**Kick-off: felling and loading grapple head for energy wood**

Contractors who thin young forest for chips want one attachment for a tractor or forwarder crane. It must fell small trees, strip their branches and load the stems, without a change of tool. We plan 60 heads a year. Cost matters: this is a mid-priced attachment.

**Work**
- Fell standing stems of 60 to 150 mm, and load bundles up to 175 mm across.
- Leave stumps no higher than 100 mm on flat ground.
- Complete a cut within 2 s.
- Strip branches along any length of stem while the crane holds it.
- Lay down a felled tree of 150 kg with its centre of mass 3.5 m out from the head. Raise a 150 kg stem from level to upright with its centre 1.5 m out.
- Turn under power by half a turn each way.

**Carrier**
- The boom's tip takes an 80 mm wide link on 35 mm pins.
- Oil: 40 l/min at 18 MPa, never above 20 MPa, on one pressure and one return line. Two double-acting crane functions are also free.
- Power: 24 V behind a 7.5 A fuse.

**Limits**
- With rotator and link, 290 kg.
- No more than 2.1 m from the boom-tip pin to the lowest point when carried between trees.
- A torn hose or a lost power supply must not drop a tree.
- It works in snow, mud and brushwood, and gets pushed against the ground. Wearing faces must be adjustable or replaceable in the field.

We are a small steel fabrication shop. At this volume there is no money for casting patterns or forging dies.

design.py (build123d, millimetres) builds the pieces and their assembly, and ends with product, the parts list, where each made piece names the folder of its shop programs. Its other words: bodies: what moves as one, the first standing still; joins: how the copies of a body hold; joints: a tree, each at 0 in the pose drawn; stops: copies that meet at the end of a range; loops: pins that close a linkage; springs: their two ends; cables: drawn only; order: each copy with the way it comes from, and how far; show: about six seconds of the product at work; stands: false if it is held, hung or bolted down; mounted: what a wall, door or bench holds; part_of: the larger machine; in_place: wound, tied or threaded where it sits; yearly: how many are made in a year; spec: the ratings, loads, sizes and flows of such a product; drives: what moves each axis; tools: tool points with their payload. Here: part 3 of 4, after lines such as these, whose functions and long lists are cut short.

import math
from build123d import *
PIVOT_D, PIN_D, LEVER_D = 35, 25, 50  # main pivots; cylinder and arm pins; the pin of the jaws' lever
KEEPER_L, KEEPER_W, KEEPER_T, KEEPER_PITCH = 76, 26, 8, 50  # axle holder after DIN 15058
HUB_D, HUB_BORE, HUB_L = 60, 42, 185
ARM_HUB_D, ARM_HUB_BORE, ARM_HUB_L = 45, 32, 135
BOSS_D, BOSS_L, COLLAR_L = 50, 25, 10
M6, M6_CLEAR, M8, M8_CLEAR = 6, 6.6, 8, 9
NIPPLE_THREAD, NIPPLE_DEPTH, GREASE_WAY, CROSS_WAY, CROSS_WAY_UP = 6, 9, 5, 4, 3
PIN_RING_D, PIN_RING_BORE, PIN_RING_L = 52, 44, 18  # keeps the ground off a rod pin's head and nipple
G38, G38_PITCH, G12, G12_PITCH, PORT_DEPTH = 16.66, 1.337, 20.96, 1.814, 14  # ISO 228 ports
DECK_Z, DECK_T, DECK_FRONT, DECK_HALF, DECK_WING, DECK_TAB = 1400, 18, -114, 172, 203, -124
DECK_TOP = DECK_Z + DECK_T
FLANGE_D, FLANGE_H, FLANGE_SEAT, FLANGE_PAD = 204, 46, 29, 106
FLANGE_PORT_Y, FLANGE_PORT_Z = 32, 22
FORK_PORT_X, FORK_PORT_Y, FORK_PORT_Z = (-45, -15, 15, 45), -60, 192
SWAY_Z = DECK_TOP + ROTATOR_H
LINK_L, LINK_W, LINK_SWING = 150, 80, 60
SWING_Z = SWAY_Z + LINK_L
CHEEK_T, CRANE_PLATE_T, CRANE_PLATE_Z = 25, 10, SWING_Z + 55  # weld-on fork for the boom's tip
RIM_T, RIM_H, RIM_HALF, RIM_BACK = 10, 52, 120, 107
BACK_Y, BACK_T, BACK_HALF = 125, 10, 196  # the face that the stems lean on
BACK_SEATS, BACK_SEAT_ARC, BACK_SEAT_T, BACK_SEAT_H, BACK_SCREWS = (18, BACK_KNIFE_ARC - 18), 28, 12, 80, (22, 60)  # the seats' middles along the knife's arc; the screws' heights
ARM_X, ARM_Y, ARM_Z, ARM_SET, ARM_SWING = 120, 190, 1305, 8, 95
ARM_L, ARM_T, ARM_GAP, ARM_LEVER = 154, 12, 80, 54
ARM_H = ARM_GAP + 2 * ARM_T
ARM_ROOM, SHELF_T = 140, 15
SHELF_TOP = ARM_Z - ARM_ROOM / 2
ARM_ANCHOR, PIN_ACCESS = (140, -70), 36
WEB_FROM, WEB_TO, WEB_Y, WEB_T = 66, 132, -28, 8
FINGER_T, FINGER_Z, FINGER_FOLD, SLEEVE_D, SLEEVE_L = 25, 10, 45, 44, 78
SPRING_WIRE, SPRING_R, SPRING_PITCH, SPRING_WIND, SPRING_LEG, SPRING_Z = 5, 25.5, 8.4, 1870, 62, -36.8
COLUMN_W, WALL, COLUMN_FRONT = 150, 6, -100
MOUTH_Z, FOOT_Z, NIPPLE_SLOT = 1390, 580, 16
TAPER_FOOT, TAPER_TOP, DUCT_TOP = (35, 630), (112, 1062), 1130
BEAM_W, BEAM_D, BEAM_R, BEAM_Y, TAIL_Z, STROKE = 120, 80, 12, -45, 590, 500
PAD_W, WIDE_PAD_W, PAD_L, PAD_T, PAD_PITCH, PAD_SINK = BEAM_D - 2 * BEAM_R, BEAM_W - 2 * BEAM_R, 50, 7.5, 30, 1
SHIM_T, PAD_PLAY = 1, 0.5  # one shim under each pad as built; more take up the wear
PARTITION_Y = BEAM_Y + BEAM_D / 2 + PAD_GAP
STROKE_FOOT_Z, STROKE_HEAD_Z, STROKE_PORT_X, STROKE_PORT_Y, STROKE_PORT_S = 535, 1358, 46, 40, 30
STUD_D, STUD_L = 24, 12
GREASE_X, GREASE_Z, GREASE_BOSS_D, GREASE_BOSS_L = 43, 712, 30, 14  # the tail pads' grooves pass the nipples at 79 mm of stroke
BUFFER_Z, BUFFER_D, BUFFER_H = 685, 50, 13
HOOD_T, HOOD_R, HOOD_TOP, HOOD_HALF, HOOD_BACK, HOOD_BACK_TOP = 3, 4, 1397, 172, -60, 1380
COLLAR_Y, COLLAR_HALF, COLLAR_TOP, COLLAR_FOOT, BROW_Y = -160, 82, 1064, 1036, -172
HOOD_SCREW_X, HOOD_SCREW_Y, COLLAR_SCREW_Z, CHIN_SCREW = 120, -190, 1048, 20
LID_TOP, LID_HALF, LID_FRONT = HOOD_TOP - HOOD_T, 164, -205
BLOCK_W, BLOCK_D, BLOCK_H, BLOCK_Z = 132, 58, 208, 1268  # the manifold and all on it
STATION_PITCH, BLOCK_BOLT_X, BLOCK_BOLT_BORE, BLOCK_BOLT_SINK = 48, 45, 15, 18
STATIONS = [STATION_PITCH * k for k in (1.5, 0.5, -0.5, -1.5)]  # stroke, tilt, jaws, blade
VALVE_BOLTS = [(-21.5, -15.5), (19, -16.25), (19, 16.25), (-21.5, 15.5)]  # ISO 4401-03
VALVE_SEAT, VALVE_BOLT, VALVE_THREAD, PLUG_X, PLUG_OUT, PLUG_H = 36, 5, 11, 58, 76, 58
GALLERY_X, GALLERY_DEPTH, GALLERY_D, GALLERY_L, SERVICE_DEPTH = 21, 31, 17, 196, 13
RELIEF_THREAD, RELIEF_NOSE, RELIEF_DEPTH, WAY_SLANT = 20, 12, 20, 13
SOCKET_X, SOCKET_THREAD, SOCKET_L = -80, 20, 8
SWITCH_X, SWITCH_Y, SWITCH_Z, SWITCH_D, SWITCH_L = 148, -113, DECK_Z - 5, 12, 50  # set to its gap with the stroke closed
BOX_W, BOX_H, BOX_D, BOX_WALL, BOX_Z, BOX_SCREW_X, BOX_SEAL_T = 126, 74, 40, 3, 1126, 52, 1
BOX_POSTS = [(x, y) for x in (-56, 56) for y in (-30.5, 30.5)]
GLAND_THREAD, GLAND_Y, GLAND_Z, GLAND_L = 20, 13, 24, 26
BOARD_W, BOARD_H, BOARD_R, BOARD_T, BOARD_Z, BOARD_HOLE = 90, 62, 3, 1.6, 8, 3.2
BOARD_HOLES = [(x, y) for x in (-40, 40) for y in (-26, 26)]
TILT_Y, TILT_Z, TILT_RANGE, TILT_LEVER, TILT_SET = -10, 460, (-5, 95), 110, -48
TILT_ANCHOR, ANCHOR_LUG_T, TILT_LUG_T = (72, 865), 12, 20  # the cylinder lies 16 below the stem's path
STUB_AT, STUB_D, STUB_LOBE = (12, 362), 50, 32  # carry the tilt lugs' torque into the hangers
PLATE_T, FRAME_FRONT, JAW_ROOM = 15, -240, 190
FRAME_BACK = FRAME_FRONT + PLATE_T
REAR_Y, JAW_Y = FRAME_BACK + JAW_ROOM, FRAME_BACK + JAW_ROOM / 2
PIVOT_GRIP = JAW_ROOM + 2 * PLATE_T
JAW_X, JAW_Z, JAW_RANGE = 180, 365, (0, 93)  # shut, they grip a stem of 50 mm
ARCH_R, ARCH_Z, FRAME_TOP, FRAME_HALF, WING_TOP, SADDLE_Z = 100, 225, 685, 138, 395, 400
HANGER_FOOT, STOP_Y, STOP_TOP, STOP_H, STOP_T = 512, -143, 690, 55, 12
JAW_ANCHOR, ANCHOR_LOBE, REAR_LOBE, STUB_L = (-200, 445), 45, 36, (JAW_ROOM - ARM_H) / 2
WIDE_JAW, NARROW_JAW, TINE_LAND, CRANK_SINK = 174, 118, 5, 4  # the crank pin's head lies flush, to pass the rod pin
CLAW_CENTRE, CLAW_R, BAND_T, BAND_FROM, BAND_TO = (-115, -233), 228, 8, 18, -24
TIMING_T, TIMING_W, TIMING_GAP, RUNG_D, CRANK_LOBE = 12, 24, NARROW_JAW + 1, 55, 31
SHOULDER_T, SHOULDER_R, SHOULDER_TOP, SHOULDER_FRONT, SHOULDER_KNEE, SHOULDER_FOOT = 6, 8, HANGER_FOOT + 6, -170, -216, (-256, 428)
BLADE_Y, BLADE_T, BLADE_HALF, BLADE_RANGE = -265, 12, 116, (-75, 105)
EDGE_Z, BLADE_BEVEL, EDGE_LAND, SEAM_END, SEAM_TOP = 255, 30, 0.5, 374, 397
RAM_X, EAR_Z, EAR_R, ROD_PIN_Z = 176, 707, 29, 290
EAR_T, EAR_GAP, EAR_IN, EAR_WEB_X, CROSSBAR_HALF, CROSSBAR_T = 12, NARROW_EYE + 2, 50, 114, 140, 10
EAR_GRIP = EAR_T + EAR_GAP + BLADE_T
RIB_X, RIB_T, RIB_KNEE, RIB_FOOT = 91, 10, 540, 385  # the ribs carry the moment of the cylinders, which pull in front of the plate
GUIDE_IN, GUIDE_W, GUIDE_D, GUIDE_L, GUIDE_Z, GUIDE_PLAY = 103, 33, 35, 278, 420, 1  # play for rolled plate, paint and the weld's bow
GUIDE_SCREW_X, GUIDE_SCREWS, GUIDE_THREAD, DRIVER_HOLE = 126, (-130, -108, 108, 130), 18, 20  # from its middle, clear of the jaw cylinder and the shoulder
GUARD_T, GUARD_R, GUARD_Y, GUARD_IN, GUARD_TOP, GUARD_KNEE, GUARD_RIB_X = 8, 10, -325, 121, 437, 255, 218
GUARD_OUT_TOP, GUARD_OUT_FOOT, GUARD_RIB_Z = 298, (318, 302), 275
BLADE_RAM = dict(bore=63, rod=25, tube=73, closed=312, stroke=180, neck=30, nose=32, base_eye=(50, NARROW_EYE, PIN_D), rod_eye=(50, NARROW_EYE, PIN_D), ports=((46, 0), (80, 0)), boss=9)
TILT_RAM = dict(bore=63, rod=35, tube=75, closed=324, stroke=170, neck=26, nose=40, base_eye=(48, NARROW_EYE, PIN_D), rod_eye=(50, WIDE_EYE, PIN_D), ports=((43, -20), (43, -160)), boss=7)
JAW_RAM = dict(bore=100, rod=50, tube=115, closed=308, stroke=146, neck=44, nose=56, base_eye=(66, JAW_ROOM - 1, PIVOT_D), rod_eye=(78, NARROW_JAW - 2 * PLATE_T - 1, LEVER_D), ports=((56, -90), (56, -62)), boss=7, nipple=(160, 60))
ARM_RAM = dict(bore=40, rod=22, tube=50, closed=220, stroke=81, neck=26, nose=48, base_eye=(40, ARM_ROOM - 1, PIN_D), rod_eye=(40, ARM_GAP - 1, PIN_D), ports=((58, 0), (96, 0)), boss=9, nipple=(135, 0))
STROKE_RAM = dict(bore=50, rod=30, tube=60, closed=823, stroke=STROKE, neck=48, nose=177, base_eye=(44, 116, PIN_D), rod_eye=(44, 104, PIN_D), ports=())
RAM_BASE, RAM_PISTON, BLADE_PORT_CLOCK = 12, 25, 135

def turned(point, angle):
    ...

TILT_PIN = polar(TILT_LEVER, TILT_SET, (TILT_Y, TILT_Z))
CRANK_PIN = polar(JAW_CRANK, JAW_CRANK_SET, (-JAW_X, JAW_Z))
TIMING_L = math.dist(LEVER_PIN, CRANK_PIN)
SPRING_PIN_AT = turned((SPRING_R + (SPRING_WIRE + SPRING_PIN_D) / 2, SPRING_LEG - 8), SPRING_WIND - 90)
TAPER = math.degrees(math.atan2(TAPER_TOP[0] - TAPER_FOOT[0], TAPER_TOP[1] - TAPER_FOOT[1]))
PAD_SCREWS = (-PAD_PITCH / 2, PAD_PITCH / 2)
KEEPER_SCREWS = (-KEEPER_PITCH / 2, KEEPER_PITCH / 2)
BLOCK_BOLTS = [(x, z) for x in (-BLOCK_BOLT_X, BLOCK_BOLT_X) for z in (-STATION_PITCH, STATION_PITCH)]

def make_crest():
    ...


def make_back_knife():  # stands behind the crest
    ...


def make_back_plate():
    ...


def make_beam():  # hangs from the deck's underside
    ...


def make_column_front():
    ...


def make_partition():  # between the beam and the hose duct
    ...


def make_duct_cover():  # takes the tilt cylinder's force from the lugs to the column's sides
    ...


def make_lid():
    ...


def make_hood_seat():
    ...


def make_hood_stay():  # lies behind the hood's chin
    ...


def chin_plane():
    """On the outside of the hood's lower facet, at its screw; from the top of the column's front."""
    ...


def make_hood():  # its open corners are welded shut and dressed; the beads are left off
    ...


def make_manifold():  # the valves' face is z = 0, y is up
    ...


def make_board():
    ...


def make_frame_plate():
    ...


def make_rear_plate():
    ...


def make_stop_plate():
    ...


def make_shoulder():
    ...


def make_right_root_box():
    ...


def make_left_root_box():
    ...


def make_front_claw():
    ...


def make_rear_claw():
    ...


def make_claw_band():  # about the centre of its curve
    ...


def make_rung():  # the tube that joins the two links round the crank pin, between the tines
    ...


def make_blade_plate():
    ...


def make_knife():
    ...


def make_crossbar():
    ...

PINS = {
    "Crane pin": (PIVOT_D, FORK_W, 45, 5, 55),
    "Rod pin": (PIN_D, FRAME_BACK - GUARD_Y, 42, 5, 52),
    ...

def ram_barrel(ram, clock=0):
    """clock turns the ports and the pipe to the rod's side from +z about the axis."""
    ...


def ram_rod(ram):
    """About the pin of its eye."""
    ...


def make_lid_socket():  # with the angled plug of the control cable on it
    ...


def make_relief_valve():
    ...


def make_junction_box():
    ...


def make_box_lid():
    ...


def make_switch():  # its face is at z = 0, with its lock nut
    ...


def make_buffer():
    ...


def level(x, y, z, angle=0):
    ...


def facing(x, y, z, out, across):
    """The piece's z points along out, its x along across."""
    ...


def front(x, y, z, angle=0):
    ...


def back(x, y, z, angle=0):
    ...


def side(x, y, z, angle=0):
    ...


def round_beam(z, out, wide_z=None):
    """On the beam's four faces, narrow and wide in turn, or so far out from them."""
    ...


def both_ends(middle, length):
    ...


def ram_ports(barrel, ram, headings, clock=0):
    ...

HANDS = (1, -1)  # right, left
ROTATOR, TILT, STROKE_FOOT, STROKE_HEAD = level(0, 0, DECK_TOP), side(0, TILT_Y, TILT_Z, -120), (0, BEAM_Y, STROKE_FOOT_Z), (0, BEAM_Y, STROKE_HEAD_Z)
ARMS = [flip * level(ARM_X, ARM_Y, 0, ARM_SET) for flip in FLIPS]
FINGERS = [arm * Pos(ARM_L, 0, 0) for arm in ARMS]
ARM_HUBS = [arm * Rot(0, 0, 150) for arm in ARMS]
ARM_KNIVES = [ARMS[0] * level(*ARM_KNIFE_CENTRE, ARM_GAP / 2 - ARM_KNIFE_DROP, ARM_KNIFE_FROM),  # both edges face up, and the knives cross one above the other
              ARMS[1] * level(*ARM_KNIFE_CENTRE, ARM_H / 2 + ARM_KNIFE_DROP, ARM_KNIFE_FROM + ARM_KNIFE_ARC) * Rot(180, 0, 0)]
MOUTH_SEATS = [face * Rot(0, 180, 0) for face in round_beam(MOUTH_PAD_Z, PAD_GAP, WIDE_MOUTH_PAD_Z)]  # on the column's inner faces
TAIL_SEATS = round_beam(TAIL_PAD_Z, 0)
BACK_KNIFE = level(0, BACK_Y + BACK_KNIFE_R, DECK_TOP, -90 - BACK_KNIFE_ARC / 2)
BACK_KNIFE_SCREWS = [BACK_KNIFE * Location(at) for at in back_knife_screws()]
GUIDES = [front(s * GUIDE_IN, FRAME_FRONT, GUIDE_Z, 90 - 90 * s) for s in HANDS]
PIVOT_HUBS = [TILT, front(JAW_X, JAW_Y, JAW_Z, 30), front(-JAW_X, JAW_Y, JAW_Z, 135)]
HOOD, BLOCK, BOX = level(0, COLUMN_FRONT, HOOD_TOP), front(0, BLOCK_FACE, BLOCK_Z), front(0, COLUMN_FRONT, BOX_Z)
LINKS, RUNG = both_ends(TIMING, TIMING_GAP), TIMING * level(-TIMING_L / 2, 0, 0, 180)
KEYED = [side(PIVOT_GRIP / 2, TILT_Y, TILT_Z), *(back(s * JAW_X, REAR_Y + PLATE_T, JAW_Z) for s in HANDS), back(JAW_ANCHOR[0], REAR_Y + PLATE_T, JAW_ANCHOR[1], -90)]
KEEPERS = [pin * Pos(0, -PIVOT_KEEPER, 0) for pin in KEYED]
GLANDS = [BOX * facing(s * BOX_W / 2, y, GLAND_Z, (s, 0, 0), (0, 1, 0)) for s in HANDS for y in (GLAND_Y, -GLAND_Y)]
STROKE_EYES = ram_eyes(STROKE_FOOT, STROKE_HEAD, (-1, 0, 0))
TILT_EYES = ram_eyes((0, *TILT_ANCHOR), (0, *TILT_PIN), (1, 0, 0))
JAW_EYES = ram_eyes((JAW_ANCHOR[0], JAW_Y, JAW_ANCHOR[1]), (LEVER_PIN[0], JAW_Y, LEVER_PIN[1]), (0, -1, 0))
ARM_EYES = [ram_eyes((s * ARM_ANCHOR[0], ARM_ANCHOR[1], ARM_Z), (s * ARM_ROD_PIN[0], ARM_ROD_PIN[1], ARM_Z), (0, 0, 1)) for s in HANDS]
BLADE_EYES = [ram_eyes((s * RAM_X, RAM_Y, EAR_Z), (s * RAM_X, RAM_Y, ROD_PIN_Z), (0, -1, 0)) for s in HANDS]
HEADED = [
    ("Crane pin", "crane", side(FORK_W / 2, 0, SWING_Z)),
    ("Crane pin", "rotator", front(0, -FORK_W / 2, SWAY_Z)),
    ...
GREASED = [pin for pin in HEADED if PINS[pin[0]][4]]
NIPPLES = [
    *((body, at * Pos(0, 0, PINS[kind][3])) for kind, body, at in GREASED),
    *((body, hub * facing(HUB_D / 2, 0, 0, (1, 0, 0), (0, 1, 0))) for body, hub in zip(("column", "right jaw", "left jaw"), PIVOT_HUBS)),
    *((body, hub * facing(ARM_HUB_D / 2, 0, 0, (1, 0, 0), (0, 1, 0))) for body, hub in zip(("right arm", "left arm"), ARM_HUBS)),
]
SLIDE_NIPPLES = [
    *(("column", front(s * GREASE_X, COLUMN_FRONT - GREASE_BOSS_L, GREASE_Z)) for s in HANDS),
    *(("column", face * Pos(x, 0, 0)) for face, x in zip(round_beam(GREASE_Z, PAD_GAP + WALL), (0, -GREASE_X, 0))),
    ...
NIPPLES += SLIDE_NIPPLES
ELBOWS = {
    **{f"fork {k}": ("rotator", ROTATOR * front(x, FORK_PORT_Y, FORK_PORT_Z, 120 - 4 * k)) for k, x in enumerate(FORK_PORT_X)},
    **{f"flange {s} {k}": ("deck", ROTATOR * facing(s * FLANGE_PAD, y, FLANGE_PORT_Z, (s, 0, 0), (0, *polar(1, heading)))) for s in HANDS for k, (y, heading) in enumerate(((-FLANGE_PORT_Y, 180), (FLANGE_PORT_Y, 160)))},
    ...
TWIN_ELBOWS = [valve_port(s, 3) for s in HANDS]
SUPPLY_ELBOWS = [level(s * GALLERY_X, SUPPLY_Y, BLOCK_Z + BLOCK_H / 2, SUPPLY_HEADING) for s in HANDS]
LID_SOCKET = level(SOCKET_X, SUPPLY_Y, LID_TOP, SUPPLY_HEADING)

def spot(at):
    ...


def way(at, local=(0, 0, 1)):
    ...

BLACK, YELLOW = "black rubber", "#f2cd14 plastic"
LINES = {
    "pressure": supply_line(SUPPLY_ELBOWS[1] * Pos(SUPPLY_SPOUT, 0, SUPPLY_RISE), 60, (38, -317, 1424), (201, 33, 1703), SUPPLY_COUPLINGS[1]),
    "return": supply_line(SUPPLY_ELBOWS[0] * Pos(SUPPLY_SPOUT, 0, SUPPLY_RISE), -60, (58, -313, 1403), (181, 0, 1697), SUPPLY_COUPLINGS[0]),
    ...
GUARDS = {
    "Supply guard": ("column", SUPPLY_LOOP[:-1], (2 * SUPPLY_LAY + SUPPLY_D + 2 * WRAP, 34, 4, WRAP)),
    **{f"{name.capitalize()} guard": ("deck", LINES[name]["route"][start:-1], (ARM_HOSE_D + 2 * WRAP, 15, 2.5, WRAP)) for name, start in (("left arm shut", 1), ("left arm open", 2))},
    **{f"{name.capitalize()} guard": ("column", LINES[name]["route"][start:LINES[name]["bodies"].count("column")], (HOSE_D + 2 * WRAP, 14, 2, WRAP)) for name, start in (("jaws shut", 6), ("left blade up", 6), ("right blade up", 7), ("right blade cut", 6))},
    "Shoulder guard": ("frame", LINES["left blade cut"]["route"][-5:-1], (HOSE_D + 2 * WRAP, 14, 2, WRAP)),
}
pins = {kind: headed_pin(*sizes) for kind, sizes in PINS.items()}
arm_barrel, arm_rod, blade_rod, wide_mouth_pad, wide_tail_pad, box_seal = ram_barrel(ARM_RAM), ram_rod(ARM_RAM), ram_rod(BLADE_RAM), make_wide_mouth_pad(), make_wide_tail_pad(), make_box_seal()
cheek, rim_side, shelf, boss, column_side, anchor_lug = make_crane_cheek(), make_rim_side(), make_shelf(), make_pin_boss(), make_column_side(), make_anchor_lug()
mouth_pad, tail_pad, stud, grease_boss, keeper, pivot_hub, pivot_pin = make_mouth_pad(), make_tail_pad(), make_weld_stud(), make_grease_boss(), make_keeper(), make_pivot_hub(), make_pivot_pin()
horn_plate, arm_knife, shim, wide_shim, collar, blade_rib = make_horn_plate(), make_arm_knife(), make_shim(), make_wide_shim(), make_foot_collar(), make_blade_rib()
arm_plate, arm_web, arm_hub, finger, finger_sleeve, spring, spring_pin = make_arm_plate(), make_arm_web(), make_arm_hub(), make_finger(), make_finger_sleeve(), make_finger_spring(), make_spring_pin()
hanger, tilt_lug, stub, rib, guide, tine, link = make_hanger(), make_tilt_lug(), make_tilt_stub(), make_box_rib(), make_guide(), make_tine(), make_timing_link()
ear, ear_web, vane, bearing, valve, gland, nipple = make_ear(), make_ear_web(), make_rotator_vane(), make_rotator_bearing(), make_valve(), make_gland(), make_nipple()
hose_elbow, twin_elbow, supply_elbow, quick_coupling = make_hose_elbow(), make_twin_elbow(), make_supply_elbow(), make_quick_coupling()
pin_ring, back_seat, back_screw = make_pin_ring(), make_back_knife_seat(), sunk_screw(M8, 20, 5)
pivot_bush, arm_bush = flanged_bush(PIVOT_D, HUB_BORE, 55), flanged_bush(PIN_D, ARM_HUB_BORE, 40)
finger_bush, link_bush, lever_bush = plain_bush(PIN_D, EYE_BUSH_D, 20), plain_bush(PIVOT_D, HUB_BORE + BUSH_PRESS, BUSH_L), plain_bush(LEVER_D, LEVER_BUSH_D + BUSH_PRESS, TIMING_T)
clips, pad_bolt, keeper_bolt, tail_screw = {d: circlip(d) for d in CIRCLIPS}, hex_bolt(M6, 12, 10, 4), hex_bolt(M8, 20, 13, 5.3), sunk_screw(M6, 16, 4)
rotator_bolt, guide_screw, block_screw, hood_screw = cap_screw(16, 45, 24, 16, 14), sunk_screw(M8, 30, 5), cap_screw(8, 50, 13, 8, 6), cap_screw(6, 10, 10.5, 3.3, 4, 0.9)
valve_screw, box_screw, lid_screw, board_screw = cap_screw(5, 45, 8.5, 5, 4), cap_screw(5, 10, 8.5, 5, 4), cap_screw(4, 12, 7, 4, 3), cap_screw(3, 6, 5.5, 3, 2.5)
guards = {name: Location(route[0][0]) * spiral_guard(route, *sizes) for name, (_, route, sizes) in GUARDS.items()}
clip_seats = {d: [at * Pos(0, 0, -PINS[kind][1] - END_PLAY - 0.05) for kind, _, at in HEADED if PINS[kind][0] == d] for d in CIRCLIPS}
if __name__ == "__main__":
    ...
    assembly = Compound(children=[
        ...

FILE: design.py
        front(0, RIM_BACK + BACK_T, DECK_TOP) * make_crest(),  # Crest-1
        BACK_KNIFE * make_back_knife(),  # Back knife-1
        *[BACK_KNIFE * Rot(0, 0, angle - BACK_SEAT_ARC / 2) * back_seat for angle in BACK_SEATS],  # Back knife seat
        *[at * back_screw for at in BACK_KNIFE_SCREWS],  # Back knife screw
        front(0, BACK_Y, ARM_Z) * make_back_plate(),  # Back plate-1
        Location((ARM_X, ARM_Y, SHELF_TOP - SHELF_T)) * shelf,  # Shelf-1
        Location((-ARM_X, ARM_Y, SHELF_TOP), (0, 180, 0)) * shelf,  # Shelf-2
        *[at * boss for at in [level(s * x, y, DECK_Z - BOSS_L / 2) for s in HANDS for x, y in ((ARM_X, ARM_Y), ARM_ANCHOR)] + [front(s * RAM_X, y, ROD_PIN_Z) for s in HANDS for y in (FRAME_FRONT - BOSS_L / 2, GUARD_Y + GUARD_T + BOSS_L / 2)]],  # Pin boss
        level(0, BEAM_Y, DECK_Z) * make_beam(),  # Beam-1
        *[seat * shim for seat in TAIL_SEATS[::2] + MOUTH_SEATS[::2]],  # Shim
        *[seat * wide_shim for seat in TAIL_SEATS[1::2] + MOUTH_SEATS[1::2]],  # Wide shim
        *[seat * Pos(0, 0, SHIM_T) * tail_pad for seat in TAIL_SEATS[::2]],  # Tail pad
        *[seat * Pos(0, 0, SHIM_T) * wide_tail_pad for seat in TAIL_SEATS[1::2]],  # Wide tail pad
        *[seat * Pos(x, 0, SHIM_T + PAD_T - PAD_SINK) * tail_screw for seat in TAIL_SEATS for x in PAD_SCREWS],  # Tail screw

        *[arm * Pos(0, 0, -ARM_H / 2) * arm_plate for arm in ARMS],  # Arm plate
        *[arm * Pos(0, 0, ARM_GAP / 2) * horn_plate for arm in ARMS],  # Horn plate
        *[at * arm_knife for at in ARM_KNIVES],  # Arm knife
        *[arm * front((WEB_FROM + WEB_TO) / 2, WEB_Y, 0) * arm_web for arm in ARMS],  # Arm web
        *[at * arm_hub for at in ARM_HUBS],  # Arm hub
        *[end * arm_bush for at in ARM_HUBS for end in both_ends(at, ARM_HUB_L)],  # Arm bush
        *[at * Pos(0, 0, FINGER_Z) * finger for at in FINGERS],  # Finger
        *[at * finger_sleeve for at in FINGERS],  # Finger sleeve
        *[end * finger_bush for at in FINGERS for end in both_ends(at, SLEEVE_L - 2)],  # Finger bush
        *[at * level(0, 0, SPRING_Z, -90) * spring for at in FINGERS],  # Finger spring
        *[at * Pos(*SPRING_PIN_AT, FINGER_Z + FINGER_T) * spring_pin for at in FINGERS],  # Spring pin
        *[eyes[0] * arm_barrel for eyes in ARM_EYES],  # Arm barrel
        *[eyes[1] * arm_rod for eyes in ARM_EYES],  # Arm rod

        *[side(x, TILT_Y, TILT_Z) * column_side for x in (COLUMN_W / 2 - WALL, -COLUMN_W / 2)],  # Column side
        *[end * collar for end in both_ends(side(*STROKE_FOOT), COLUMN_W + COLLAR_L)],  # Foot collar
        front(0, COLUMN_FRONT + WALL, FOOT_Z) * make_column_front(),  # Column front-1
        back(0, PARTITION_Y, FOOT_Z) * make_partition(),  # Partition-1
        front(0, *TAPER_TOP) * Rot(-TAPER, 0, 0) * Pos(0, -WALL, 0) * make_duct_cover(),  # Duct cover-1
        *[side(x, *TILT_ANCHOR) * anchor_lug for x in (EAR_GRIP / 2 - ANCHOR_LUG_T, -EAR_GRIP / 2)],  # Anchor lug
        level(0, COLUMN_FRONT, LID_TOP - WALL) * make_lid(),  # Lid-1
        level(0, COLLAR_Y + HOOD_T, COLLAR_SCREW_Z) * make_hood_seat(),  # Hood seat-1
        HOOD * Location(chin_plane().offset(-HOOD_T - WALL)) * make_hood_stay(),  # Hood stay-1
        *[front(x, COLUMN_FRONT - STUD_L / 2, z) * stud for x, z in [(x, BLOCK_Z + z) for x, z in BLOCK_BOLTS] + [(0, BUFFER_Z)]],  # Weld stud
        *[front(s * GREASE_X, COLUMN_FRONT - GREASE_BOSS_L / 2, GREASE_Z) * grease_boss for s in HANDS],  # Grease boss
        front(0, COLUMN_FRONT - STUD_L, BUFFER_Z) * make_buffer(),  # Buffer-1
        *[seat * Pos(0, 0, SHIM_T) * mouth_pad for seat in MOUTH_SEATS[::2]],  # Mouth pad
        *[seat * Pos(0, 0, SHIM_T) * wide_mouth_pad for seat in MOUTH_SEATS[1::2]],  # Wide mouth pad
        *[seat * Location((x, 0, -WALL), (180, 0, 0)) * pad_bolt for seat in MOUTH_SEATS for x in PAD_SCREWS],  # Pad bolt
        STROKE_EYES[0] * ram_barrel(STROKE_RAM),  # Stroke barrel-1
        STROKE_EYES[1] * ram_rod(STROKE_RAM),  # Stroke rod-1
        HOOD * make_hood(),  # Hood-1
        *[at * hood_screw for at in [level(s * HOOD_SCREW_X, HOOD_SCREW_Y, HOOD_TOP) for s in HANDS] + [HOOD * Location(chin_plane()), front(0, COLLAR_Y, COLLAR_SCREW_Z)]],  # Hood screw

        BLOCK * make_manifold(),  # Manifold-1
        *[BLOCK * Pos(x, z, -BLOCK_BOLT_SINK) * block_screw for x, z in BLOCK_BOLTS],  # Manifold screw
        *[BLOCK * Pos(0, z, 0) * valve for z in STATIONS[::3]],  # Valve
        BLOCK * Pos(0, STATIONS[1], 0) * valve,  # Tilt valve-1
        BLOCK * Pos(0, STATIONS[2], 0) * valve,  # Jaw valve-1
        *[BLOCK * Pos(x, z + v, VALVE_SEAT) * valve_screw for z in STATIONS for x, v in VALVE_BOLTS],  # Valve screw
        BLOCK * facing(-BLOCK_W / 2, 0, -GALLERY_DEPTH, (-1, 0, 0), (0, 0, 1)) * make_relief_valve(),  # Relief valve-1
        BOX * make_junction_box(),  # Junction box-1
        BOX * Pos(0, 0, BOARD_Z) * make_board(),  # Board-1
        BOX * Pos(0, 0, BOX_D) * make_box_lid(),  # Box lid-1
        *[BOX * Pos(s * BOX_SCREW_X, 0, BOX_WALL) * box_seal for s in HANDS],  # Box seal
        *[BOX * Pos(s * BOX_SCREW_X, 0, BOX_WALL + BOX_SEAL_T) * box_screw for s in HANDS],  # Box screw
        *[BOX * Pos(*at, BOARD_Z + BOARD_T) * board_screw for at in BOARD_HOLES],  # Board screw
        *[BOX * Pos(*at, BOX_D + BOX_WALL) * lid_screw for at in BOX_POSTS],  # Lid screw
        *[at * gland for at in GLANDS],  # Gland
        level(SWITCH_X, SWITCH_Y, SWITCH_Z) * make_switch(),  # Stroke switch-1
        LID_SOCKET * make_lid_socket(),  # Lid socket-1

        front(0, FRAME_BACK, JAW_Z) * make_frame_plate(),  # Frame plate-1
        front(0, REAR_Y + PLATE_T, JAW_Z) * make_rear_plate(),  # Rear plate-1
        *[side(x, TILT_Y, TILT_Z) * hanger for x in (JAW_ROOM / 2, -PIVOT_GRIP / 2)],  # Hanger
        front(0, STOP_Y, STOP_TOP) * make_stop_plate(),  # Stop plate-1
        *[side(x, *TILT_PIN) * tilt_lug for x in (ARM_H / 2 - TILT_LUG_T, -ARM_H / 2)],  # Tilt lug
        level(-PIVOT_GRIP / 2, SHOULDER_FRONT, SHOULDER_TOP) * make_shoulder(),  # Shoulder-1
        *[end * stub for end in both_ends(side(0, *STUB_AT), JAW_ROOM - STUB_L)],  # Tilt stub
        level(RAM_X, GUARD_Y, ROD_PIN_Z) * make_right_root_box(),  # Right root box-1
        level(-RAM_X, GUARD_Y, ROD_PIN_Z) * make_left_root_box(),  # Left root box-1
        *[side(x, GUARD_Y + GUARD_T, GUARD_RIB_Z) * rib for x in (GUARD_RIB_X, -GUARD_RIB_X - GUARD_T)],  # Box rib
        *[front(s * RAM_X, GUARD_Y - PIN_RING_L / 2, ROD_PIN_Z) * pin_ring for s in HANDS],  # Pin ring
        *[at * guide for at in GUIDES],  # Guide
        *[back(s * GUIDE_SCREW_X, FRAME_BACK, GUIDE_Z + z) * guide_screw for s in HANDS for z in GUIDE_SCREWS],  # Guide screw
        *[at * pivot_hub for at in PIVOT_HUBS],  # Pivot hub
        *[end * pivot_bush for at in PIVOT_HUBS for end in both_ends(at, HUB_L)],  # Pivot bush
        *[at * pivot_pin for at in KEYED],  # Pivot pin
        *[at * keeper for at in KEEPERS],  # Keeper
        *[at * Pos(x, 0, KEEPER_T) * keeper_bolt for at in KEEPERS for x in KEEPER_SCREWS],  # Keeper bolt
        TILT_EYES[0] * ram_barrel(TILT_RAM),  # Tilt barrel-1
        TILT_EYES[1] * ram_rod(TILT_RAM),  # Tilt rod-1
        JAW_EYES[0] * ram_barrel(JAW_RAM),  # Jaw barrel-1
        JAW_EYES[1] * ram_rod(JAW_RAM),  # Jaw rod-1

        front(JAW_X, JAW_Y + PLATE_T - NARROW_JAW / 2, JAW_Z) * make_front_claw(),  # Front claw-1
        front(JAW_X, JAW_Y + NARROW_JAW / 2, JAW_Z) * make_rear_claw(),  # Rear claw-1
        front(JAW_X + CLAW_CENTRE[0], JAW_Y, JAW_Z + CLAW_CENTRE[1]) * make_claw_band(),  # Claw band-1
        *[front(-JAW_X, JAW_Y + y, JAW_Z) * tine for y in (PLATE_T - WIDE_JAW / 2, WIDE_JAW / 2)],  # Tine
        *[at * link for at in LINKS],  # Timing link
        RUNG * make_rung(),  # Rung-1
        *[at * Pos(-TIMING_L / 2, 0, TIMING_T) * link_bush for at in LINKS],  # Link bush
        *[at * Pos(TIMING_L / 2, 0, TIMING_T) * lever_bush for at in LINKS],  # Lever bush

        front(0, BLADE_Y + BLADE_T, EDGE_Z) * make_blade_plate(),  # Blade plate-1
        front(0, BLADE_Y + BLADE_T, EDGE_Z) * make_knife(),  # Knife-1
        *[side(x, BLADE_Y, EAR_Z) * blade_rib for x in (RIB_X, -RIB_X - RIB_T)],  # Blade rib
        front(RAM_X, BLADE_Y - EAR_GAP, EAR_Z) * ear,  # Ear-1
        back(-RAM_X, BLADE_Y - EAR_GAP - EAR_T, EAR_Z) * ear,  # Ear-2
        *[side(x, BLADE_Y, EAR_Z + EAR_R) * ear_web for x in (EAR_WEB_X, -EAR_WEB_X - EAR_T)],  # Ear web
        level(0, BLADE_Y + BLADE_T, EAR_Z + EAR_R) * make_crossbar(),  # Crossbar-1
        BLADE_EYES[0][0] * ram_barrel(BLADE_RAM, -BLADE_PORT_CLOCK),  # Right blade barrel-1
        BLADE_EYES[1][0] * ram_barrel(BLADE_RAM, BLADE_PORT_CLOCK),  # Left blade barrel-1
        BLADE_EYES[0][1] * blade_rod,  # Right blade rod-1
        BLADE_EYES[1][1] * blade_rod,  # Left blade rod-1

        *[at * pins[kind] for kind, _, at in HEADED if kind == "Crane pin"],  # Crane pin
        *[at * pins[kind] for kind, _, at in HEADED if kind == "Rod pin"],  # Rod pin
        *[at * pins[kind] for kind, _, at in HEADED if kind == "Ear pin"],  # Ear pin
        *[at * pins[kind] for kind, _, at in HEADED if kind == "Lever pin"],  # Lever pin
        *[at * pins[kind] for kind, _, at in HEADED if kind == "Crank pin"],  # Crank pin
        *[at * pins[kind] for kind, _, at in HEADED if kind == "Beam pin"],  # Beam pin
        *[at * pins[kind] for kind, _, at in HEADED if kind == "Arm pin"],  # Arm pin

        *[at * pins[kind] for kind, _, at in HEADED if kind == "Cross pin"],  # Cross pin
        *[at * pins[kind] for kind, _, at in HEADED if kind == "Deck pin"],  # Deck pin
        *[at * clips[PIVOT_D] for at in clip_seats[PIVOT_D]],  # Large circlip
        *[at * clips[LEVER_D] for at in clip_seats[LEVER_D]],  # Lever circlip
        *[at * clips[PIN_D] for at in clip_seats[PIN_D]],  # Circlip
        *[at * nipple for _, at in NIPPLES],  # Nipple
        *[at * hose_elbow for _, at in ELBOWS.values()],  # Hose elbow
        *[at * twin_elbow for at in TWIN_ELBOWS],  # Twin elbow
        *[at * supply_elbow for at in SUPPLY_ELBOWS],  # Supply elbow

        guards["Supply guard"],  # Supply guard-1
        guards["Left arm shut guard"],  # Left arm shut guard-1
        guards["Left arm open guard"],  # Left arm open guard-1
        guards["Jaws shut guard"],  # Jaws shut guard-1
        guards["Left blade up guard"],  # Left blade up guard-1
        guards["Right blade up guard"],  # Right blade up guard-1
        guards["Right blade cut guard"],  # Right blade cut guard-1
        guards["Shoulder guard"],  # Shoulder guard-1
    ])

# ================================================================ the product
RED, PIN_STEEL, UNIT = "#c8161a paint", "zinc steel", "black paint"
S355, S235, WEAR, ALLOY, SHIM_STEEL = "structural steel S355", "mild steel S235", "wear steel 450 HB", "alloy steel 42CrMo4", "galvanised steel DX51D"
UP, DOWN, RIGHT, LEFT, FORE, AFT = (0, 0, 1), (0, 0, -1), (1, 0, 0), (-1, 0, 0), (0, -1, 0), (0, 1, 0)


def made(material, finish, *names):
    return {name: {"folder": name.lower().replace(" ", "_"), "material": material, "finish": finish} for name in names}


def bought(name, material, finish, grams, *threads, **more):
    return {"bought": name, "material": material, "finish": finish, "grams": grams, **({"threads": list(threads)} if threads else {}), **more}


def thread(d, pitch, length, at=Location(), male=False):
    """From the origin of at, along its -z."""
    return {"male": male, "d": d, "pitch": pitch, "from": spot(at), "to": spot(at * Pos(0, 0, -length))}


def cylinder(label, ram, grams, clock=0, rating="210 bar"):
    name = f"hydraulic cylinder {ram['bore']}/{ram['rod']} x {ram['stroke']}, double acting, eyes {ram['base_eye'][2]} and {ram['rod_eye'][2]} mm, G3/8 ports{' turned %d deg' % clock if clock else ''}, {rating}"
    ports = ram_ports(Location(), ram, (0, 0), clock) or [back(STROKE_PORT_S, STROKE_PORT_Y, s * STROKE_PORT_X) for s in HANDS]
    return {f"{label} barrel": bought(name, "steel", UNIT, grams[0], *(thread(G38, G38_PITCH, PORT_DEPTH - 1.5, at) for at in ports)), f"{label} rod": bought(name, "steel", "chrome", grams[1])}


def some(name, *numbers):
    return [f"{name}-{n}" for n in numbers]


def first(name, count=1):
    return some(name, *range(1, count + 1))


def pin_set(k):
    """The names of the headed pin HEADED[k], of its circlip and, if it has one, of its nipple."""
    kinds = [pin[0] for pin in HEADED[:k + 1]]
    clips = [{PIN_D: "Circlip", PIVOT_D: "Large circlip", LEVER_D: "Lever circlip"}[PINS[kind][0]] for kind in kinds]
    return [*(f"{names[-1]}-{names.count(names[-1])}" for names in (kinds, clips)), *(f"Nipple-{n}" for n, pin in enumerate(GREASED, 1) if pin is HEADED[k])]


PIN_SETS = {pin_set(k)[0]: (body, at, pin_set(k)) for k, (_, body, at) in enumerate(HEADED)}
TAIL_PADS, MOUTH_PADS = ([f"{name}-{n}" for n in (1, 2) for name in (f"{end} pad", f"Wide {end.lower()} pad")] for end in ("Tail", "Mouth"))  # round the beam
TAIL_SHIMS, MOUTH_SHIMS = ([f"{name}-{n}" for n in numbers for name in ("Shim", "Wide shim")] for numbers in ((1, 2), (3, 4)))
ELBOW_COPIES = {name: f"Hose elbow-{n}" for n, name in enumerate(ELBOWS, 1)}
HUB_NIPPLES = some("Nipple", *range(len(GREASED) + 1, len(NIPPLES) + 1))  # tilt, jaws and arms come first


def nipples(name):
    """The steps that screw in a body's slide nipples."""
    return [put(copy, way(at), 40) for copy, (on, at) in zip(HUB_NIPPLES[-len(SLIDE_NIPPLES):], SLIDE_NIPPLES) if on == name]


def body(name, *copies):
    """With the pins, circlips, nipples, elbows and guards that lie on it."""
    return {name: [*copies, *(copy for on, _, names in PIN_SETS.values() if on == name for copy in names[:2]), *(f"Nipple-{n}" for n, (on, _) in enumerate(NIPPLES, 1) if on == name),
                   *(ELBOW_COPIES[elbow] for elbow, (on, _) in ELBOWS.items() if on == name), *(f"{guard}-1" for guard, (on, *_) in GUARDS.items() if on == name)]}


def joined(how, copy, *others):
    return [[copy, other, how] for other in others]


def hinge(name, on, moves, at, axis, limits=None, **more):
    return {"name": name, "type": "hinge", "on": on, "moves": moves, "at": list(at), "axis": list(axis), **({"range": list(limits)} if limits else {}), **more}


def slide(name, on, moves, at, axis, limits):
    return {"name": name, "type": "slide", "on": on, "moves": moves, "at": list(at), "axis": list(axis), "range": list(limits)}


def ram_joints(name, on, eyes, limits, travel):
    return [hinge(f"{name} barrel", on, f"{name} barrel", spot(eyes[0]), way(eyes[0]), limits), slide(f"{name} rod", f"{name} barrel", f"{name} rod", spot(eyes[1]), way(eyes[1], RIGHT), travel)]


def put(copies, toward, travel):
    return {"put": [copies] if isinstance(copies, str) else copies, "from": list(toward), "travel": travel}


def put_by(copy, *path):
    return {"put": [copy], "path": [list(move) for move in path]}


def group(name, base, *steps):
    return {"group": name, "steps": [{"put": [base] if isinstance(base, str) else base}, *steps]}


def pinned(pin, clip_away=None):
    _, at, (_, clip, *nipple) = PIN_SETS[pin]
    return [put(pin, way(at), 260), put_by(clip, way(at, (0, 0, -8)), clip_away) if clip_away else put(clip, way(at, DOWN), 120), *(put(copy, way(at), 120) for copy in nipple)]


def elbows(*names, travel=160):
    return [put(ELBOW_COPIES[name], way(ELBOWS[name][1]), travel) for name in names]


def kept(k, pin):
    at = KEYED[k - 1]
    return [put(pin, way(at), 260), put_by(f"Keeper-{k}", way(at, (0, -8, 0)), way(at, (0, 0, 120))), put(some("Keeper bolt", 2 * k - 1, 2 * k), way(at), 120)]


def bushed(kind, k, hub, nipple):
    return [put(f"{kind}-{2 * k - 1}", way(hub), 60), put(f"{kind}-{2 * k}", way(hub, DOWN), 60), put(nipple, way(hub, RIGHT), 120)]


def arm_steps(k):
    arm, hand = ARMS[k - 1], HANDS[k - 1]
    return [
        group(f"finger {k}", f"Finger-{k}", put(f"Finger sleeve-{k}", way(arm), 80), put(f"Finger bush-{2 * k - 1}", way(arm), 40), put(f"Finger bush-{2 * k}", way(arm, DOWN), 40),
              put(f"Spring pin-{k}", way(arm), 50), put(f"Finger spring-{k}", way(arm, DOWN), 60)),
        group(f"arm {k}", f"Arm hub-{k}", put(f"Arm plate-{k}", way(arm, DOWN), 60), put(f"Arm web-{k}", way(arm, FORE), 60), put(f"Horn plate-{k}", way(arm), 60), put(f"Arm knife-{k}", way(arm), 80),
              *bushed("Arm bush", k, ARM_HUBS[k - 1], HUB_NIPPLES[2 + k]), put(f"@finger {k}", way(arm, RIGHT), 160), *pinned(f"Arm pin-{2 * k}")),
        put([f"Arm barrel-{k}", f"Arm rod-{k}"], way(ARM_EYES[k - 1][0], LEFT), 330), *pinned(f"Deck pin-{2 * k}"),
        put(f"@arm {k}", AFT, 160), *pinned(f"Deck pin-{2 * k - 1}"), *pinned(f"Arm pin-{2 * k - 1}"),
        *(put_by(ELBOW_COPIES[f"arm {hand} {port}"], (0, 0, 14), (hand * 140, 0, 0)) for port in (0, 1))]


ROTATOR_UNIT = "hydraulic vane rotator, flange mount PCD 173, 1150 Nm at 250 bar, 45 kN, with two oil ways"
ROTATOR_PARTS = ["Rotator case-1", "Rotator shaft-1", *first("Rotator vane", 2), *first("Rotator bearing", 2)]
BOX_UNIT = "die-cast junction box 126 x 74 x 43, IP66, four M20 entries"

product = {
    "name": "Energy wood grapple head",
    "yearly": 60,
    "part_of": "forestry crane",
    "stands": False,
    "mounted": ["Crane plate-1"],
    "pieces": {
        **made(S355, RED, "Deck", "Rim front", "Rim side", "Crest", "Back knife seat", "Back plate", "Shelf", "Pin boss", "Arm plate", "Arm web", "Arm hub", "Finger", "Finger sleeve"),
        **made(S355, "oiled steel", "Beam"),
        **made(S355, RED, "Column side", "Foot collar", "Duct cover", "Anchor lug", "Lid", "Hood seat", "Hood stay", "Weld stud", "Grease boss", "Pivot hub"),
        **made(S355, RED, "Frame plate", "Hanger", "Stop plate", "Tilt lug", "Tilt stub", "Box rib", "Pin ring", "Claw band", "Rung"),
        **made(S355, RED, "Blade plate", "Blade rib", "Ear", "Ear web", "Crossbar", "Guide"),
        **made(S235, RED, "Hood", "Shoulder", "Right root box", "Left root box"),
        **made(WEAR, RED, "Tine", "Front claw", "Rear claw", "Timing link", "Rear plate", "Column front", "Partition", "Horn plate", "Arm knife", "Back knife"),
        **made(WEAR, "blackened steel", "Knife"),
        **made(S355, UNIT, "Crane cheek", "Crane plate"),
        **made(S355, PIN_STEEL, "Keeper"),
        **made(ALLOY, PIN_STEEL, "Crane pin", "Ear pin", "Lever pin", "Crank pin", "Beam pin", "Arm pin", "Cross pin", "Deck pin", "Pivot pin"),
        **made(ALLOY, "blackened steel", "Rod pin"),
        **made("phosphor bronze", "bronze", "Mouth pad", "Wide mouth pad", "Tail pad", "Wide tail pad"),
        **made(SHIM_STEEL, PIN_STEEL, "Shim", "Wide shim"),
        **made("aluminium 6061-T6", "aluminium", "Manifold"),
        **made("spring steel", "blackened steel", "Finger spring"),
        **made("FR4", "green", "Board"),
        "Crane link": bought("forged rotator link 80 mm wide, eyes 35 mm, crossed, 150 mm centres", "steel", UNIT, 4300),
        "Rotator case": bought(ROTATOR_UNIT, "ductile iron", UNIT, 17000, *(thread(G38, G38_PITCH, PORT_DEPTH, front(x, FORK_PORT_Y, FORK_PORT_Z)) for x in FORK_PORT_X)),
        "Rotator shaft": bought(ROTATOR_UNIT, "steel", UNIT, 16500, *(thread(G38, G38_PITCH, PORT_DEPTH, facing(s * FLANGE_PAD, y, FLANGE_PORT_Z, (s, 0, 0), AFT)) for s in HANDS for y in (-FLANGE_PORT_Y, FLANGE_PORT_Y))),
        "Rotator vane": bought(ROTATOR_UNIT, "hardened steel", "steel", 45),
        "Rotator bearing": bought(ROTATOR_UNIT, "bearing steel", "steel", 180),
        **cylinder("Stroke", STROKE_RAM, (7200, 5200), rating="210 bar, cushioned at both ends, with a hose-burst valve in the rod's port"),
        **cylinder("Tilt", TILT_RAM, (3800, 3000), rating="350 bar, with built-in double counterbalance valve set to 330 bar"),
        **cylinder("Jaw", JAW_RAM, (11400, 6500), rating="350 bar, with built-in double pilot check valve and shock valve, nipple in the base eye"),
        **cylinder("Arm", ARM_RAM, (1950, 1150), rating="250 bar, with built-in counterbalance valve on the piston's side, nipple in the base eye"),
        **cylinder("Right blade", BLADE_RAM, (3400, 1750), -BLADE_PORT_CLOCK),
        **cylinder("Left blade", BLADE_RAM, (3400, 1750), BLADE_PORT_CLOCK),
        "Valve": bought("4/3 solenoid valve ISO 4401-03, closed centre, 60 l/min, two coils 24 V 30 W", "cast iron", UNIT, 1950),
        "Tilt valve": bought("4/3 solenoid valve ISO 4401-03, A and B to T in the centre, 1.5 mm throttle in P, 60 l/min, two coils 24 V 30 W", "cast iron", UNIT, 1950),
        "Jaw valve": bought("4/3 solenoid valve ISO 4401-03, A and B to T in the centre, 60 l/min, two coils 24 V 30 W", "cast iron", UNIT, 1950),
        "Relief valve": bought("relief cartridge M20 x 1.5, 60 l/min, set to 200 bar", "steel", PIN_STEEL, 150, thread(RELIEF_THREAD, 1.5, 14, male=True)),
        "Hose elbow": bought("banjo G3/8 with hollow bolt, seals and DN8 hose end", "steel", PIN_STEEL, 170, thread(G38, G38_PITCH, PORT_DEPTH - 2, male=True)),
        "Twin elbow": bought("double banjo G3/8 with hollow bolt, seals and two DN8 hose ends", "steel", PIN_STEEL, 300, thread(G38, G38_PITCH, PORT_DEPTH - 2, male=True)),
        "Supply elbow": bought("long banjo G1/2 with hollow bolt, seals and DN12 hose end", "steel", PIN_STEEL, 480, thread(G12, G12_PITCH, PORT_DEPTH - 2, male=True)),
        "Quick coupling": bought("bulkhead quick coupling ISO 7241-A, G1/2", "steel", PIN_STEEL, 380, thread(G12, G12_PITCH, CRANE_PLATE_T + 4, Pos(0, 0, CRANE_PLATE_T + 4), True)),
        "Crane plug": bought("circular connector M20, 12 poles, 8 A, IP67, socket and straight plug", "brass", "nickel", 190, thread(SOCKET_THREAD, 1.5, CRANE_PLATE_T + 4, Pos(0, 0, CRANE_PLATE_T + 4), True)),
        "Lid socket": bought("circular connector M20, 12 poles, 8 A, IP67, socket and angled plug", "brass", "nickel", 210, thread(SOCKET_THREAD, 1.5, SOCKET_L, male=True)),
        "Stroke switch": bought("inductive proximity switch M12, flush, PNP, 24 V, 8 mm, with lock nut", "brass", "nickel", 35, thread(SWITCH_D, 1, SWITCH_L, male=True)),
        "Junction box": bought(BOX_UNIT, "aluminium", "grey paint", 230, *(thread(3, 0.5, 6, Pos(*at, BOARD_Z)) for at in BOARD_HOLES), *(thread(4, 0.7, 12, Pos(*at, BOX_D)) for at in BOX_POSTS),
                               *(thread(GLAND_THREAD, 1.5, BOX_WALL, BOX.inverse() * at) for at in GLANDS)),
        "Box lid": bought("clear lid with gasket for the " + BOX_UNIT, "PC", "clear", 34),
        "Gland": bought("cable gland M20 x 1.5 with multi-hole seal, IP68", "PA6", "black plastic", 11, thread(GLAND_THREAD, 1.5, BOX_WALL + 1, male=True)),
        "Buffer": bought("rubber stop buffer 50 x 13, stud M8", "rubber NR", "black rubber", 55, thread(M8, 1.25, STUD_L - 2, male=True)),
        "Pivot bush": bought("flanged bronze bush 35 x 42 x 35, flange 55 x 2", "phosphor bronze", "bronze", 155),
        "Arm bush": bought("flanged bronze bush 25 x 32 x 35, flange 40 x 2", "phosphor bronze", "bronze", 110),
        "Finger bush": bought("PTFE-lined split bush 25/28 x 20", "mild steel strip with sintered bronze and PTFE lining", "tin-plated steel", 19),
        "Link bush": bought("bronze bush 35 x 42 x 35 with grease grooves", "phosphor bronze", "bronze", 130),
        "Lever bush": bought("hardened steel bush 50 x 58 x 12 with grease hole and groove", "hardened steel", "steel", 63),
        "Box seal": bought("self-centring bonded seal M5, 9 x 1", "steel with an NBR lip", PIN_STEEL, 0.3),
        "Lever circlip": bought("external circlip DIN 471 for a 50 mm shaft", "spring steel", "blackened spring steel", 10, flexible=True),
        "Circlip": bought("external circlip DIN 471 for a 25 mm shaft", "spring steel", "blackened spring steel", 1.8, flexible=True),
        "Large circlip": bought("external circlip DIN 471 for a 35 mm shaft", "spring steel", "blackened spring steel", 4, flexible=True),
        "Nipple": bought("straight grease nipple M6 to DIN 71412", "zinc steel", PIN_STEEL, 3.1, thread(NIPPLE_THREAD, 1, 5.5, male=True)),
        "Spring pin": bought("heavy spring pin ISO 8752 8 x 40", "spring steel", "blackened spring steel", 9),
        # All screws are set with medium threadlocker.
        "Rotator bolt": {"bought": "ISO4762 M16x45"},
        "Guide screw": {"bought": "ISO10642 M8x30"},
        "Back knife screw": {"bought": "ISO10642 M8x20"},
        "Manifold screw": {"bought": "ISO4762 M8x50"},
        "Valve screw": {"bought": "ISO4762 M5x45"},
        "Box screw": {"bought": "ISO4762 M5x10"},
        "Lid screw": {"bought": "ISO4762 M4x12"},
        "Board screw": {"bought": "ISO4762 M3x6"},
        "Hood screw": {"bought": "ISO7380 M6x10"},
        "Tail screw": {"bought": "ISO10642 M6x16"},
        "Pad bolt": {"bought": "ISO4017 M6x12"},
        "Keeper bolt": {"bought": "ISO4017 M8x20"},
        **{guard: bought(f"spiral hose guard {d} mm, cut to length", "HDPE", YELLOW, round(0.0026 * (d - wall) * wall * sum((b - a).length for (a, _), (b, _) in zip(route, route[1:]))), flexible=True)
           for guard, (_, route, (d, _, _, wall)) in GUARDS.items()},
    },
    "bodies": {
        **body("crane", "Crane plate-1", *first("Crane cheek", 2), *first("Quick coupling", 6), "Crane plug-1"),
        **body("link", "Crane link-1"),
        **body("rotator", "Rotator case-1", *first("Rotator bearing", 2)),
        **body("deck", "Rotator shaft-1", *first("Rotator vane", 2), *first("Rotator bolt", 6), "Deck-1", "Rim front-1", *first("Rim side", 2), "Crest-1", "Back knife-1", *first("Back knife seat", 2), *first("Back knife screw", 4), "Back plate-1", *first("Shelf", 2),
               *first("Pin boss", 4), "Beam-1", *TAIL_SHIMS, *TAIL_PADS, *first("Tail screw", 8), "Stroke rod-1"),
        **{name: copies for k, hand in enumerate(("right", "left"), 1) for name, copies in {
            **body(f"{hand} arm", f"Arm plate-{k}", f"Horn plate-{k}", f"Arm knife-{k}", f"Arm web-{k}", f"Arm hub-{k}", *some("Arm bush", 2 * k - 1, 2 * k), f"Finger spring-{k}"),
            **body(f"{hand} finger", f"Finger-{k}", f"Finger sleeve-{k}", *some("Finger bush", 2 * k - 1, 2 * k), f"Spring pin-{k}"),
            **body(f"{hand} arm barrel", f"Arm barrel-{k}"),
            **body(f"{hand} arm rod", f"Arm rod-{k}")}.items()},
        **body("column", *first("Column side", 2), *first("Foot collar", 2), "Column front-1", "Partition-1", "Duct cover-1", *first("Anchor lug", 2), "Lid-1", "Hood seat-1", "Hood stay-1", *first("Weld stud", 5),
               *first("Grease boss", 2), "Buffer-1", "Pivot hub-1", *first("Pivot bush", 2), *MOUTH_SHIMS, *MOUTH_PADS, *first("Pad bolt", 8), "Stroke barrel-1", "Hood-1", *first("Hood screw", 4),
               "Manifold-1", *first("Manifold screw", 4), *first("Valve", 2), "Tilt valve-1", "Jaw valve-1", *first("Valve screw", 16), "Relief valve-1", *first("Twin elbow", 2), *first("Supply elbow", 2),
               "Junction box-1", "Board-1", "Box lid-1", *first("Box seal", 2), *first("Box screw", 2), *first("Board screw", 4), *first("Lid screw", 4), *first("Gland", 4), "Stroke switch-1", "Lid socket-1"),
        **body("tilt barrel", "Tilt barrel-1"),
        **body("tilt rod", "Tilt rod-1"),
        **body("frame", "Frame plate-1", "Rear plate-1", *first("Hanger", 2), "Stop plate-1", *first("Tilt lug", 2), "Shoulder-1", *first("Tilt stub", 2), *some("Pin boss", 5, 6, 7, 8),
               "Right root box-1", "Left root box-1", *first("Box rib", 2), *first("Guide", 2), *first("Guide screw", 8), *first("Pivot pin", 4), *first("Keeper", 4),
               *first("Keeper bolt", 8), "Right blade rod-1", "Left blade rod-1", *first("Pin ring", 2)),
        **body("right jaw", "Front claw-1", "Rear claw-1", "Claw band-1", "Pivot hub-2", *some("Pivot bush", 3, 4)),
        **body("left jaw", *first("Tine", 2), "Pivot hub-3", *some("Pivot bush", 5, 6)),
        **body("timing link", *first("Timing link", 2), "Rung-1", *first("Link bush", 2), *first("Lever bush", 2)),
        **body("jaw barrel", "Jaw barrel-1"),
        **body("jaw rod", "Jaw rod-1"),
        **body("blade", "Blade plate-1", "Knife-1", *first("Blade rib", 2), *first("Ear", 2), *first("Ear web", 2), "Crossbar-1", "Right blade barrel-1", "Left blade barrel-1"),
    },
    "joins": [  # welds are fillets, but for the knife's butt weld; their beads are left off
        *joined("weld", "Crane plate-1", *first("Crane cheek", 2)),
        *joined("weld", "Deck-1", "Rim front-1", *first("Rim side", 2), "Crest-1", *first("Back knife seat", 2), "Back plate-1", *first("Pin boss", 4), "Beam-1"),
        *joined("weld", "Back plate-1", *first("Shelf", 2)),
        *(join for k in (1, 2) for join in (
            *joined("weld", f"Rim side-{k}", "Rim front-1", "Crest-1"),
            *joined("weld", f"Arm plate-{k}", f"Arm hub-{k}", f"Arm web-{k}"),
            *joined("weld", f"Horn plate-{k}", f"Arm hub-{k}", f"Arm web-{k}", f"Arm knife-{k}"),
            *joined("press", f"Arm hub-{k}", *some("Arm bush", 2 * k - 1, 2 * k)),
            *joined("weld", f"Finger-{k}", f"Finger sleeve-{k}"),
            *joined("press", f"Finger-{k}", f"Spring pin-{k}"),
            *joined("press", f"Finger sleeve-{k}", *some("Finger bush", 2 * k - 1, 2 * k)),
            *joined("weld", f"Column side-{k}", "Column front-1", "Partition-1", "Duct cover-1", "Pivot hub-1", f"Foot collar-{k}"),
            *joined("weld", f"Hanger-{k}", "Frame plate-1", "Rear plate-1", "Stop plate-1"),
            *joined("weld", f"Tilt stub-{k}", f"Tilt lug-{k}", f"Hanger-{k}"),
            *joined("weld", f"Anchor lug-{k}", "Partition-1", "Duct cover-1"),
            *joined("weld", f"Tine-{k}", "Pivot hub-3"),
            *joined("weld", f"Timing link-{k}", "Rung-1"),
            *joined("press", f"Timing link-{k}", f"Link bush-{k}", f"Lever bush-{k}"),
            *joined("press", "Rung-1", f"Link bush-{k}"),
            *joined("weld", f"Blade rib-{k}", "Blade plate-1", f"Ear-{k}", "Crossbar-1"),
            *joined("weld", f"Ear web-{k}", "Blade plate-1", f"Ear-{k}"),
            *joined("weld", "Crossbar-1", f"Ear-{k}"))),
        *joined("weld", "Column front-1", "Lid-1", "Hood seat-1", *first("Weld stud", 5), *first("Grease boss", 2)),
        *joined("weld", "Front claw-1", "Pivot hub-2", "Claw band-1"),
        *joined("weld", "Rear claw-1", "Pivot hub-2", "Claw band-1"),
        *joined("weld", "Hood seat-1", "Hood stay-1"),
        *(join for k in (1, 2, 3) for join in joined("press", f"Pivot hub-{k}", *some("Pivot bush", 2 * k - 1, 2 * k))),
        *joined("weld", "Frame plate-1", "Right root box-1", "Left root box-1", *first("Box rib", 2), *some("Pin boss", 5, 7)),
        *joined("weld", "Right root box-1", "Box rib-1", "Pin boss-6", "Pin ring-1"),
        *joined("weld", "Left root box-1", "Box rib-2", "Pin boss-8", "Pin ring-2"),
        *joined("weld", "Rear plate-1", *first("Tilt lug", 2), "Shoulder-1"),
        *joined("weld", "Hanger-2", "Shoulder-1"),
        *joined("weld", "Blade plate-1", "Knife-1", "Crossbar-1"),
    ],
    "joints": [
        hinge("swing", "crane", "link", (0, 0, SWING_Z), RIGHT, (-LINK_SWING, LINK_SWING), holds_by="load"),
        hinge("sway", "link", "rotator", (0, 0, SWAY_Z), AFT, (-LINK_SWING, LINK_SWING), holds_by="load"),
        hinge("rotate", "rotator", "deck", (0, 0, DECK_TOP), UP, (-180, 180)),  # the rotator is endless; the supply hoses allow half a turn each way
        *(joint for hand, arm, finger, eyes in zip(("right", "left"), ARMS, FINGERS, ARM_EYES) for joint in (
            hinge(f"{hand} arm", "deck", f"{hand} arm", spot(arm), way(arm), (0, ARM_SWING)),
            hinge(f"{hand} finger", f"{hand} arm", f"{hand} finger", spot(finger), way(finger), (0, FINGER_FOLD)),
            *ram_joints(f"{hand} arm", "deck", eyes, None, (0, 80)))),
        slide("stroke", "deck", "column", STROKE_FOOT, DOWN, (0, STROKE)),
        hinge("tilt", "column", "frame", spot(TILT), RIGHT, TILT_RANGE),
        *ram_joints("tilt", "column", TILT_EYES, None, (-162.5, 7)),
        hinge("jaws", "frame", "right jaw", (JAW_X, JAW_Y, JAW_Z), AFT, JAW_RANGE),
        hinge("left jaw", "frame", "left jaw", (-JAW_X, JAW_Y, JAW_Z), FORE),
        hinge("timing link", "right jaw", "timing link", spot(JAW_EYES[1]), AFT),
        *ram_joints("jaw", "frame", JAW_EYES, None, (0, 145.5)),
        slide("blade", "frame", "blade", (0, BLADE_Y, EDGE_Z), DOWN, BLADE_RANGE),
    ],
    "loops": [
        *({"between": [f"{name} rod", moves], "at": spot(eyes[1]), "axis": way(eyes[1])}
          for name, moves, eyes in (("right arm", "right arm", ARM_EYES[0]), ("left arm", "left arm", ARM_EYES[1]), ("tilt", "frame", TILT_EYES), ("jaw", "timing link", JAW_EYES))),
        {"between": ["timing link", "left jaw"], "at": [CRANK_PIN[0], JAW_Y, CRANK_PIN[1]], "axis": list(AFT)},
    ],
    "stops": [
        *({"joint": f"{hand} finger", "at": at, "between": [f"Finger-{k}", f"Arm web-{k}"]} for k, hand in enumerate(("right", "left"), 1) for at in (0, FINGER_FOLD)),
        {"joint": "tilt", "at": TILT_RANGE[0], "between": ["Stop plate-1", "Buffer-1"]},
    ],
    "springs": [{"copy": f"Finger spring-{k}", "from": [f"{hand} arm", spot(at * Pos(-SPRING_LEG, -SPRING_R, SPRING_Z))],
                 "to": [f"{hand} finger", spot(at * Pos(*turned((SPRING_R, SPRING_LEG), SPRING_WIND - 90), SPRING_Z + SPRING_PITCH * SPRING_WIND / 360))]}
                for k, (hand, at) in enumerate(zip(("right", "left"), FINGERS), 1)],
    # Forces at 18 MPa (rated) and at the relief valve's 20 MPa (peak), on the shortest lever; speeds at 40 l/min or throttled below it.
    "drives": [
        {"joint": "rotate", "by": ["Rotator case-1", "Rotator shaft-1"], "rated": 830, "peak": 920, "speed": 120},
        {"joint": "right arm", "by": ["Arm barrel-1", "Arm rod-1"], "rated": 770, "peak": 860, "speed": 90},
        {"joint": "left arm", "by": ["Arm barrel-2", "Arm rod-2"], "rated": 770, "peak": 860, "speed": 90},
        {"joint": "stroke", "by": ["Stroke barrel-1", "Stroke rod-1"], "rated": 35000, "peak": 39000, "speed": 340},  # it strips pushing out; the idle return has 22 kN
        {"joint": "tilt", "by": ["Tilt barrel-1", "Tilt rod-1"], "rated": 2500, "peak": 2750, "speed": 45},
        {"joint": "jaws", "by": ["Jaw barrel-1", "Jaw rod-1"], "rated": 9400, "peak": 10400, "speed": 55},
        {"joint": "blade", "by": ["Right blade barrel-1", "Right blade rod-1"], "rated": 94000, "peak": 105000, "speed": 125},  # the pair's force: the left cylinder pulls with the right, on one valve
    ],
    # The jaws are the blade's anvil: their cylinder locks and holds 275 kN, which is 92 kN of cut on a 150 mm stem at a friction of 0.3, and 113 kN at 0.6.
    "tools": [{"on": "Frame plate-1", "at": [0, JAW_Y, ARCH_Z], "payload_kg": 150}],
    # Oil: 40 l/min at 18 MPa from the carrier's constant-pressure pump, by the pressure and return hoses to the manifold, whose relief cartridge opens at 20 MPa.
    # Its four valves work stroke, tilt, jaws and blade; two crane valves work the rotator and, through its shaft, the holding arms.
    # The hoses are SAE 100R17, 21 MPa: DN8 bends to 55 mm, DN12 to 90 mm. Those to the lower frame and the crane are long enough for the whole tilt, cut and swing.
    # Rail: 24 V, 5 A from the carrier, through its 7.5 A fuse and the stop button to the cab's buttons; crane plug, conduit, lid socket and control cable bring them to J1.
    # Coils: eight of 1.25 A, one of each valve at a time, each on its own cable from J3 or J4, with a diode and a lamp on the board.
    # The buttons switch their live side and they share 0 V, so a core that chafes to earth blows the fuse and moves nothing.
    # Sensor: the stroke switch, on J2 behind the 2 A fuse F1, tells the cab that the stroke is closed. The stop button cuts the rail, springs centre all four valves, and jaws, arms and tilt stay locked.
    "cables": [{"d": run["d"], "finish": run["finish"], "through": [[on, [round(v, 2) for v in p], [round(v, 3) for v in d]] for on, (p, d) in zip(run["bodies"], run["route"])]} for run in LINES.values()],
    "order": [
        {"put": ["Deck-1"]},
        put("Rim front-1", UP, 70), put(first("Rim side", 2), UP, 70), put("Crest-1", UP, 70), put(first("Back knife seat", 2), UP, 110), put(first("Pin boss", 4), DOWN, 40), put("Back plate-1", DOWN, 60),
        put(first("Shelf", 2), DOWN, 40), put("Beam-1", DOWN, 220),
        put("Back knife-1", UP, 110), *(put(some("Back knife screw", 2 * k - 1, 2 * k), way(at), 80) for k, at in enumerate(BACK_KNIFE_SCREWS[::2], 1)),
        put(["Stroke barrel-1", "Stroke rod-1"], DOWN, 820), *pinned("Beam pin-1"),
        *arm_steps(1), *arm_steps(2),
        group("column", "Column front-1",
              put("Column side-1", RIGHT, 40), put("Partition-1", LEFT, 160), put(first("Anchor lug", 2), AFT, 120), put("Duct cover-1", LEFT, 160), put("Column side-2", LEFT, 40), put("Pivot hub-1", RIGHT, 200),
              put("Foot collar-1", RIGHT, 20), put("Foot collar-2", LEFT, 20),
              put(["Lid-1", "Hood seat-1", *first("Weld stud", 5), *first("Grease boss", 2)], FORE, 120), put("Hood stay-1", FORE, 120),
              *bushed("Pivot bush", 1, TILT, HUB_NIPPLES[0]), put("Buffer-1", FORE, 80), *nipples("column"),
              *(step for k, face in enumerate(round_beam(0, 0), 1) for step in (put(MOUTH_SHIMS[k - 1], UP, 150), put(MOUTH_PADS[k - 1], UP, 150), put(some("Pad bolt", 2 * k - 1, 2 * k), way(face), 130)))),
        put("@column", DOWN, 900),
        *(step for k, (face, out) in enumerate(zip(round_beam(0, 0), (FORE, AFT, FORE, FORE)), 1)
          for step in (*(put_by(copy, (0, 0, -68), Vector(out) * 220) for copy in (TAIL_SHIMS[k - 1], TAIL_PADS[k - 1])), put(some("Tail screw", 2 * k - 1, 2 * k), way(face), 130))),
        *pinned("Cross pin-1"), *elbows("stroke 1", "stroke -1"),
        group("box", "Junction box-1", put("Board-1", FORE, 50), put(first("Board screw", 4), FORE, 50), put(first("Gland", 2), RIGHT, 20), put(some("Gland", 3, 4), LEFT, 20)),
        put("@box", RIGHT, 280), put(first("Box seal", 2), FORE, 160), put(first("Box screw", 2), FORE, 160), put_by("Box lid-1", (0, -3, 0), (260, 0, 0)), put(first("Lid screw", 4), FORE, 120),
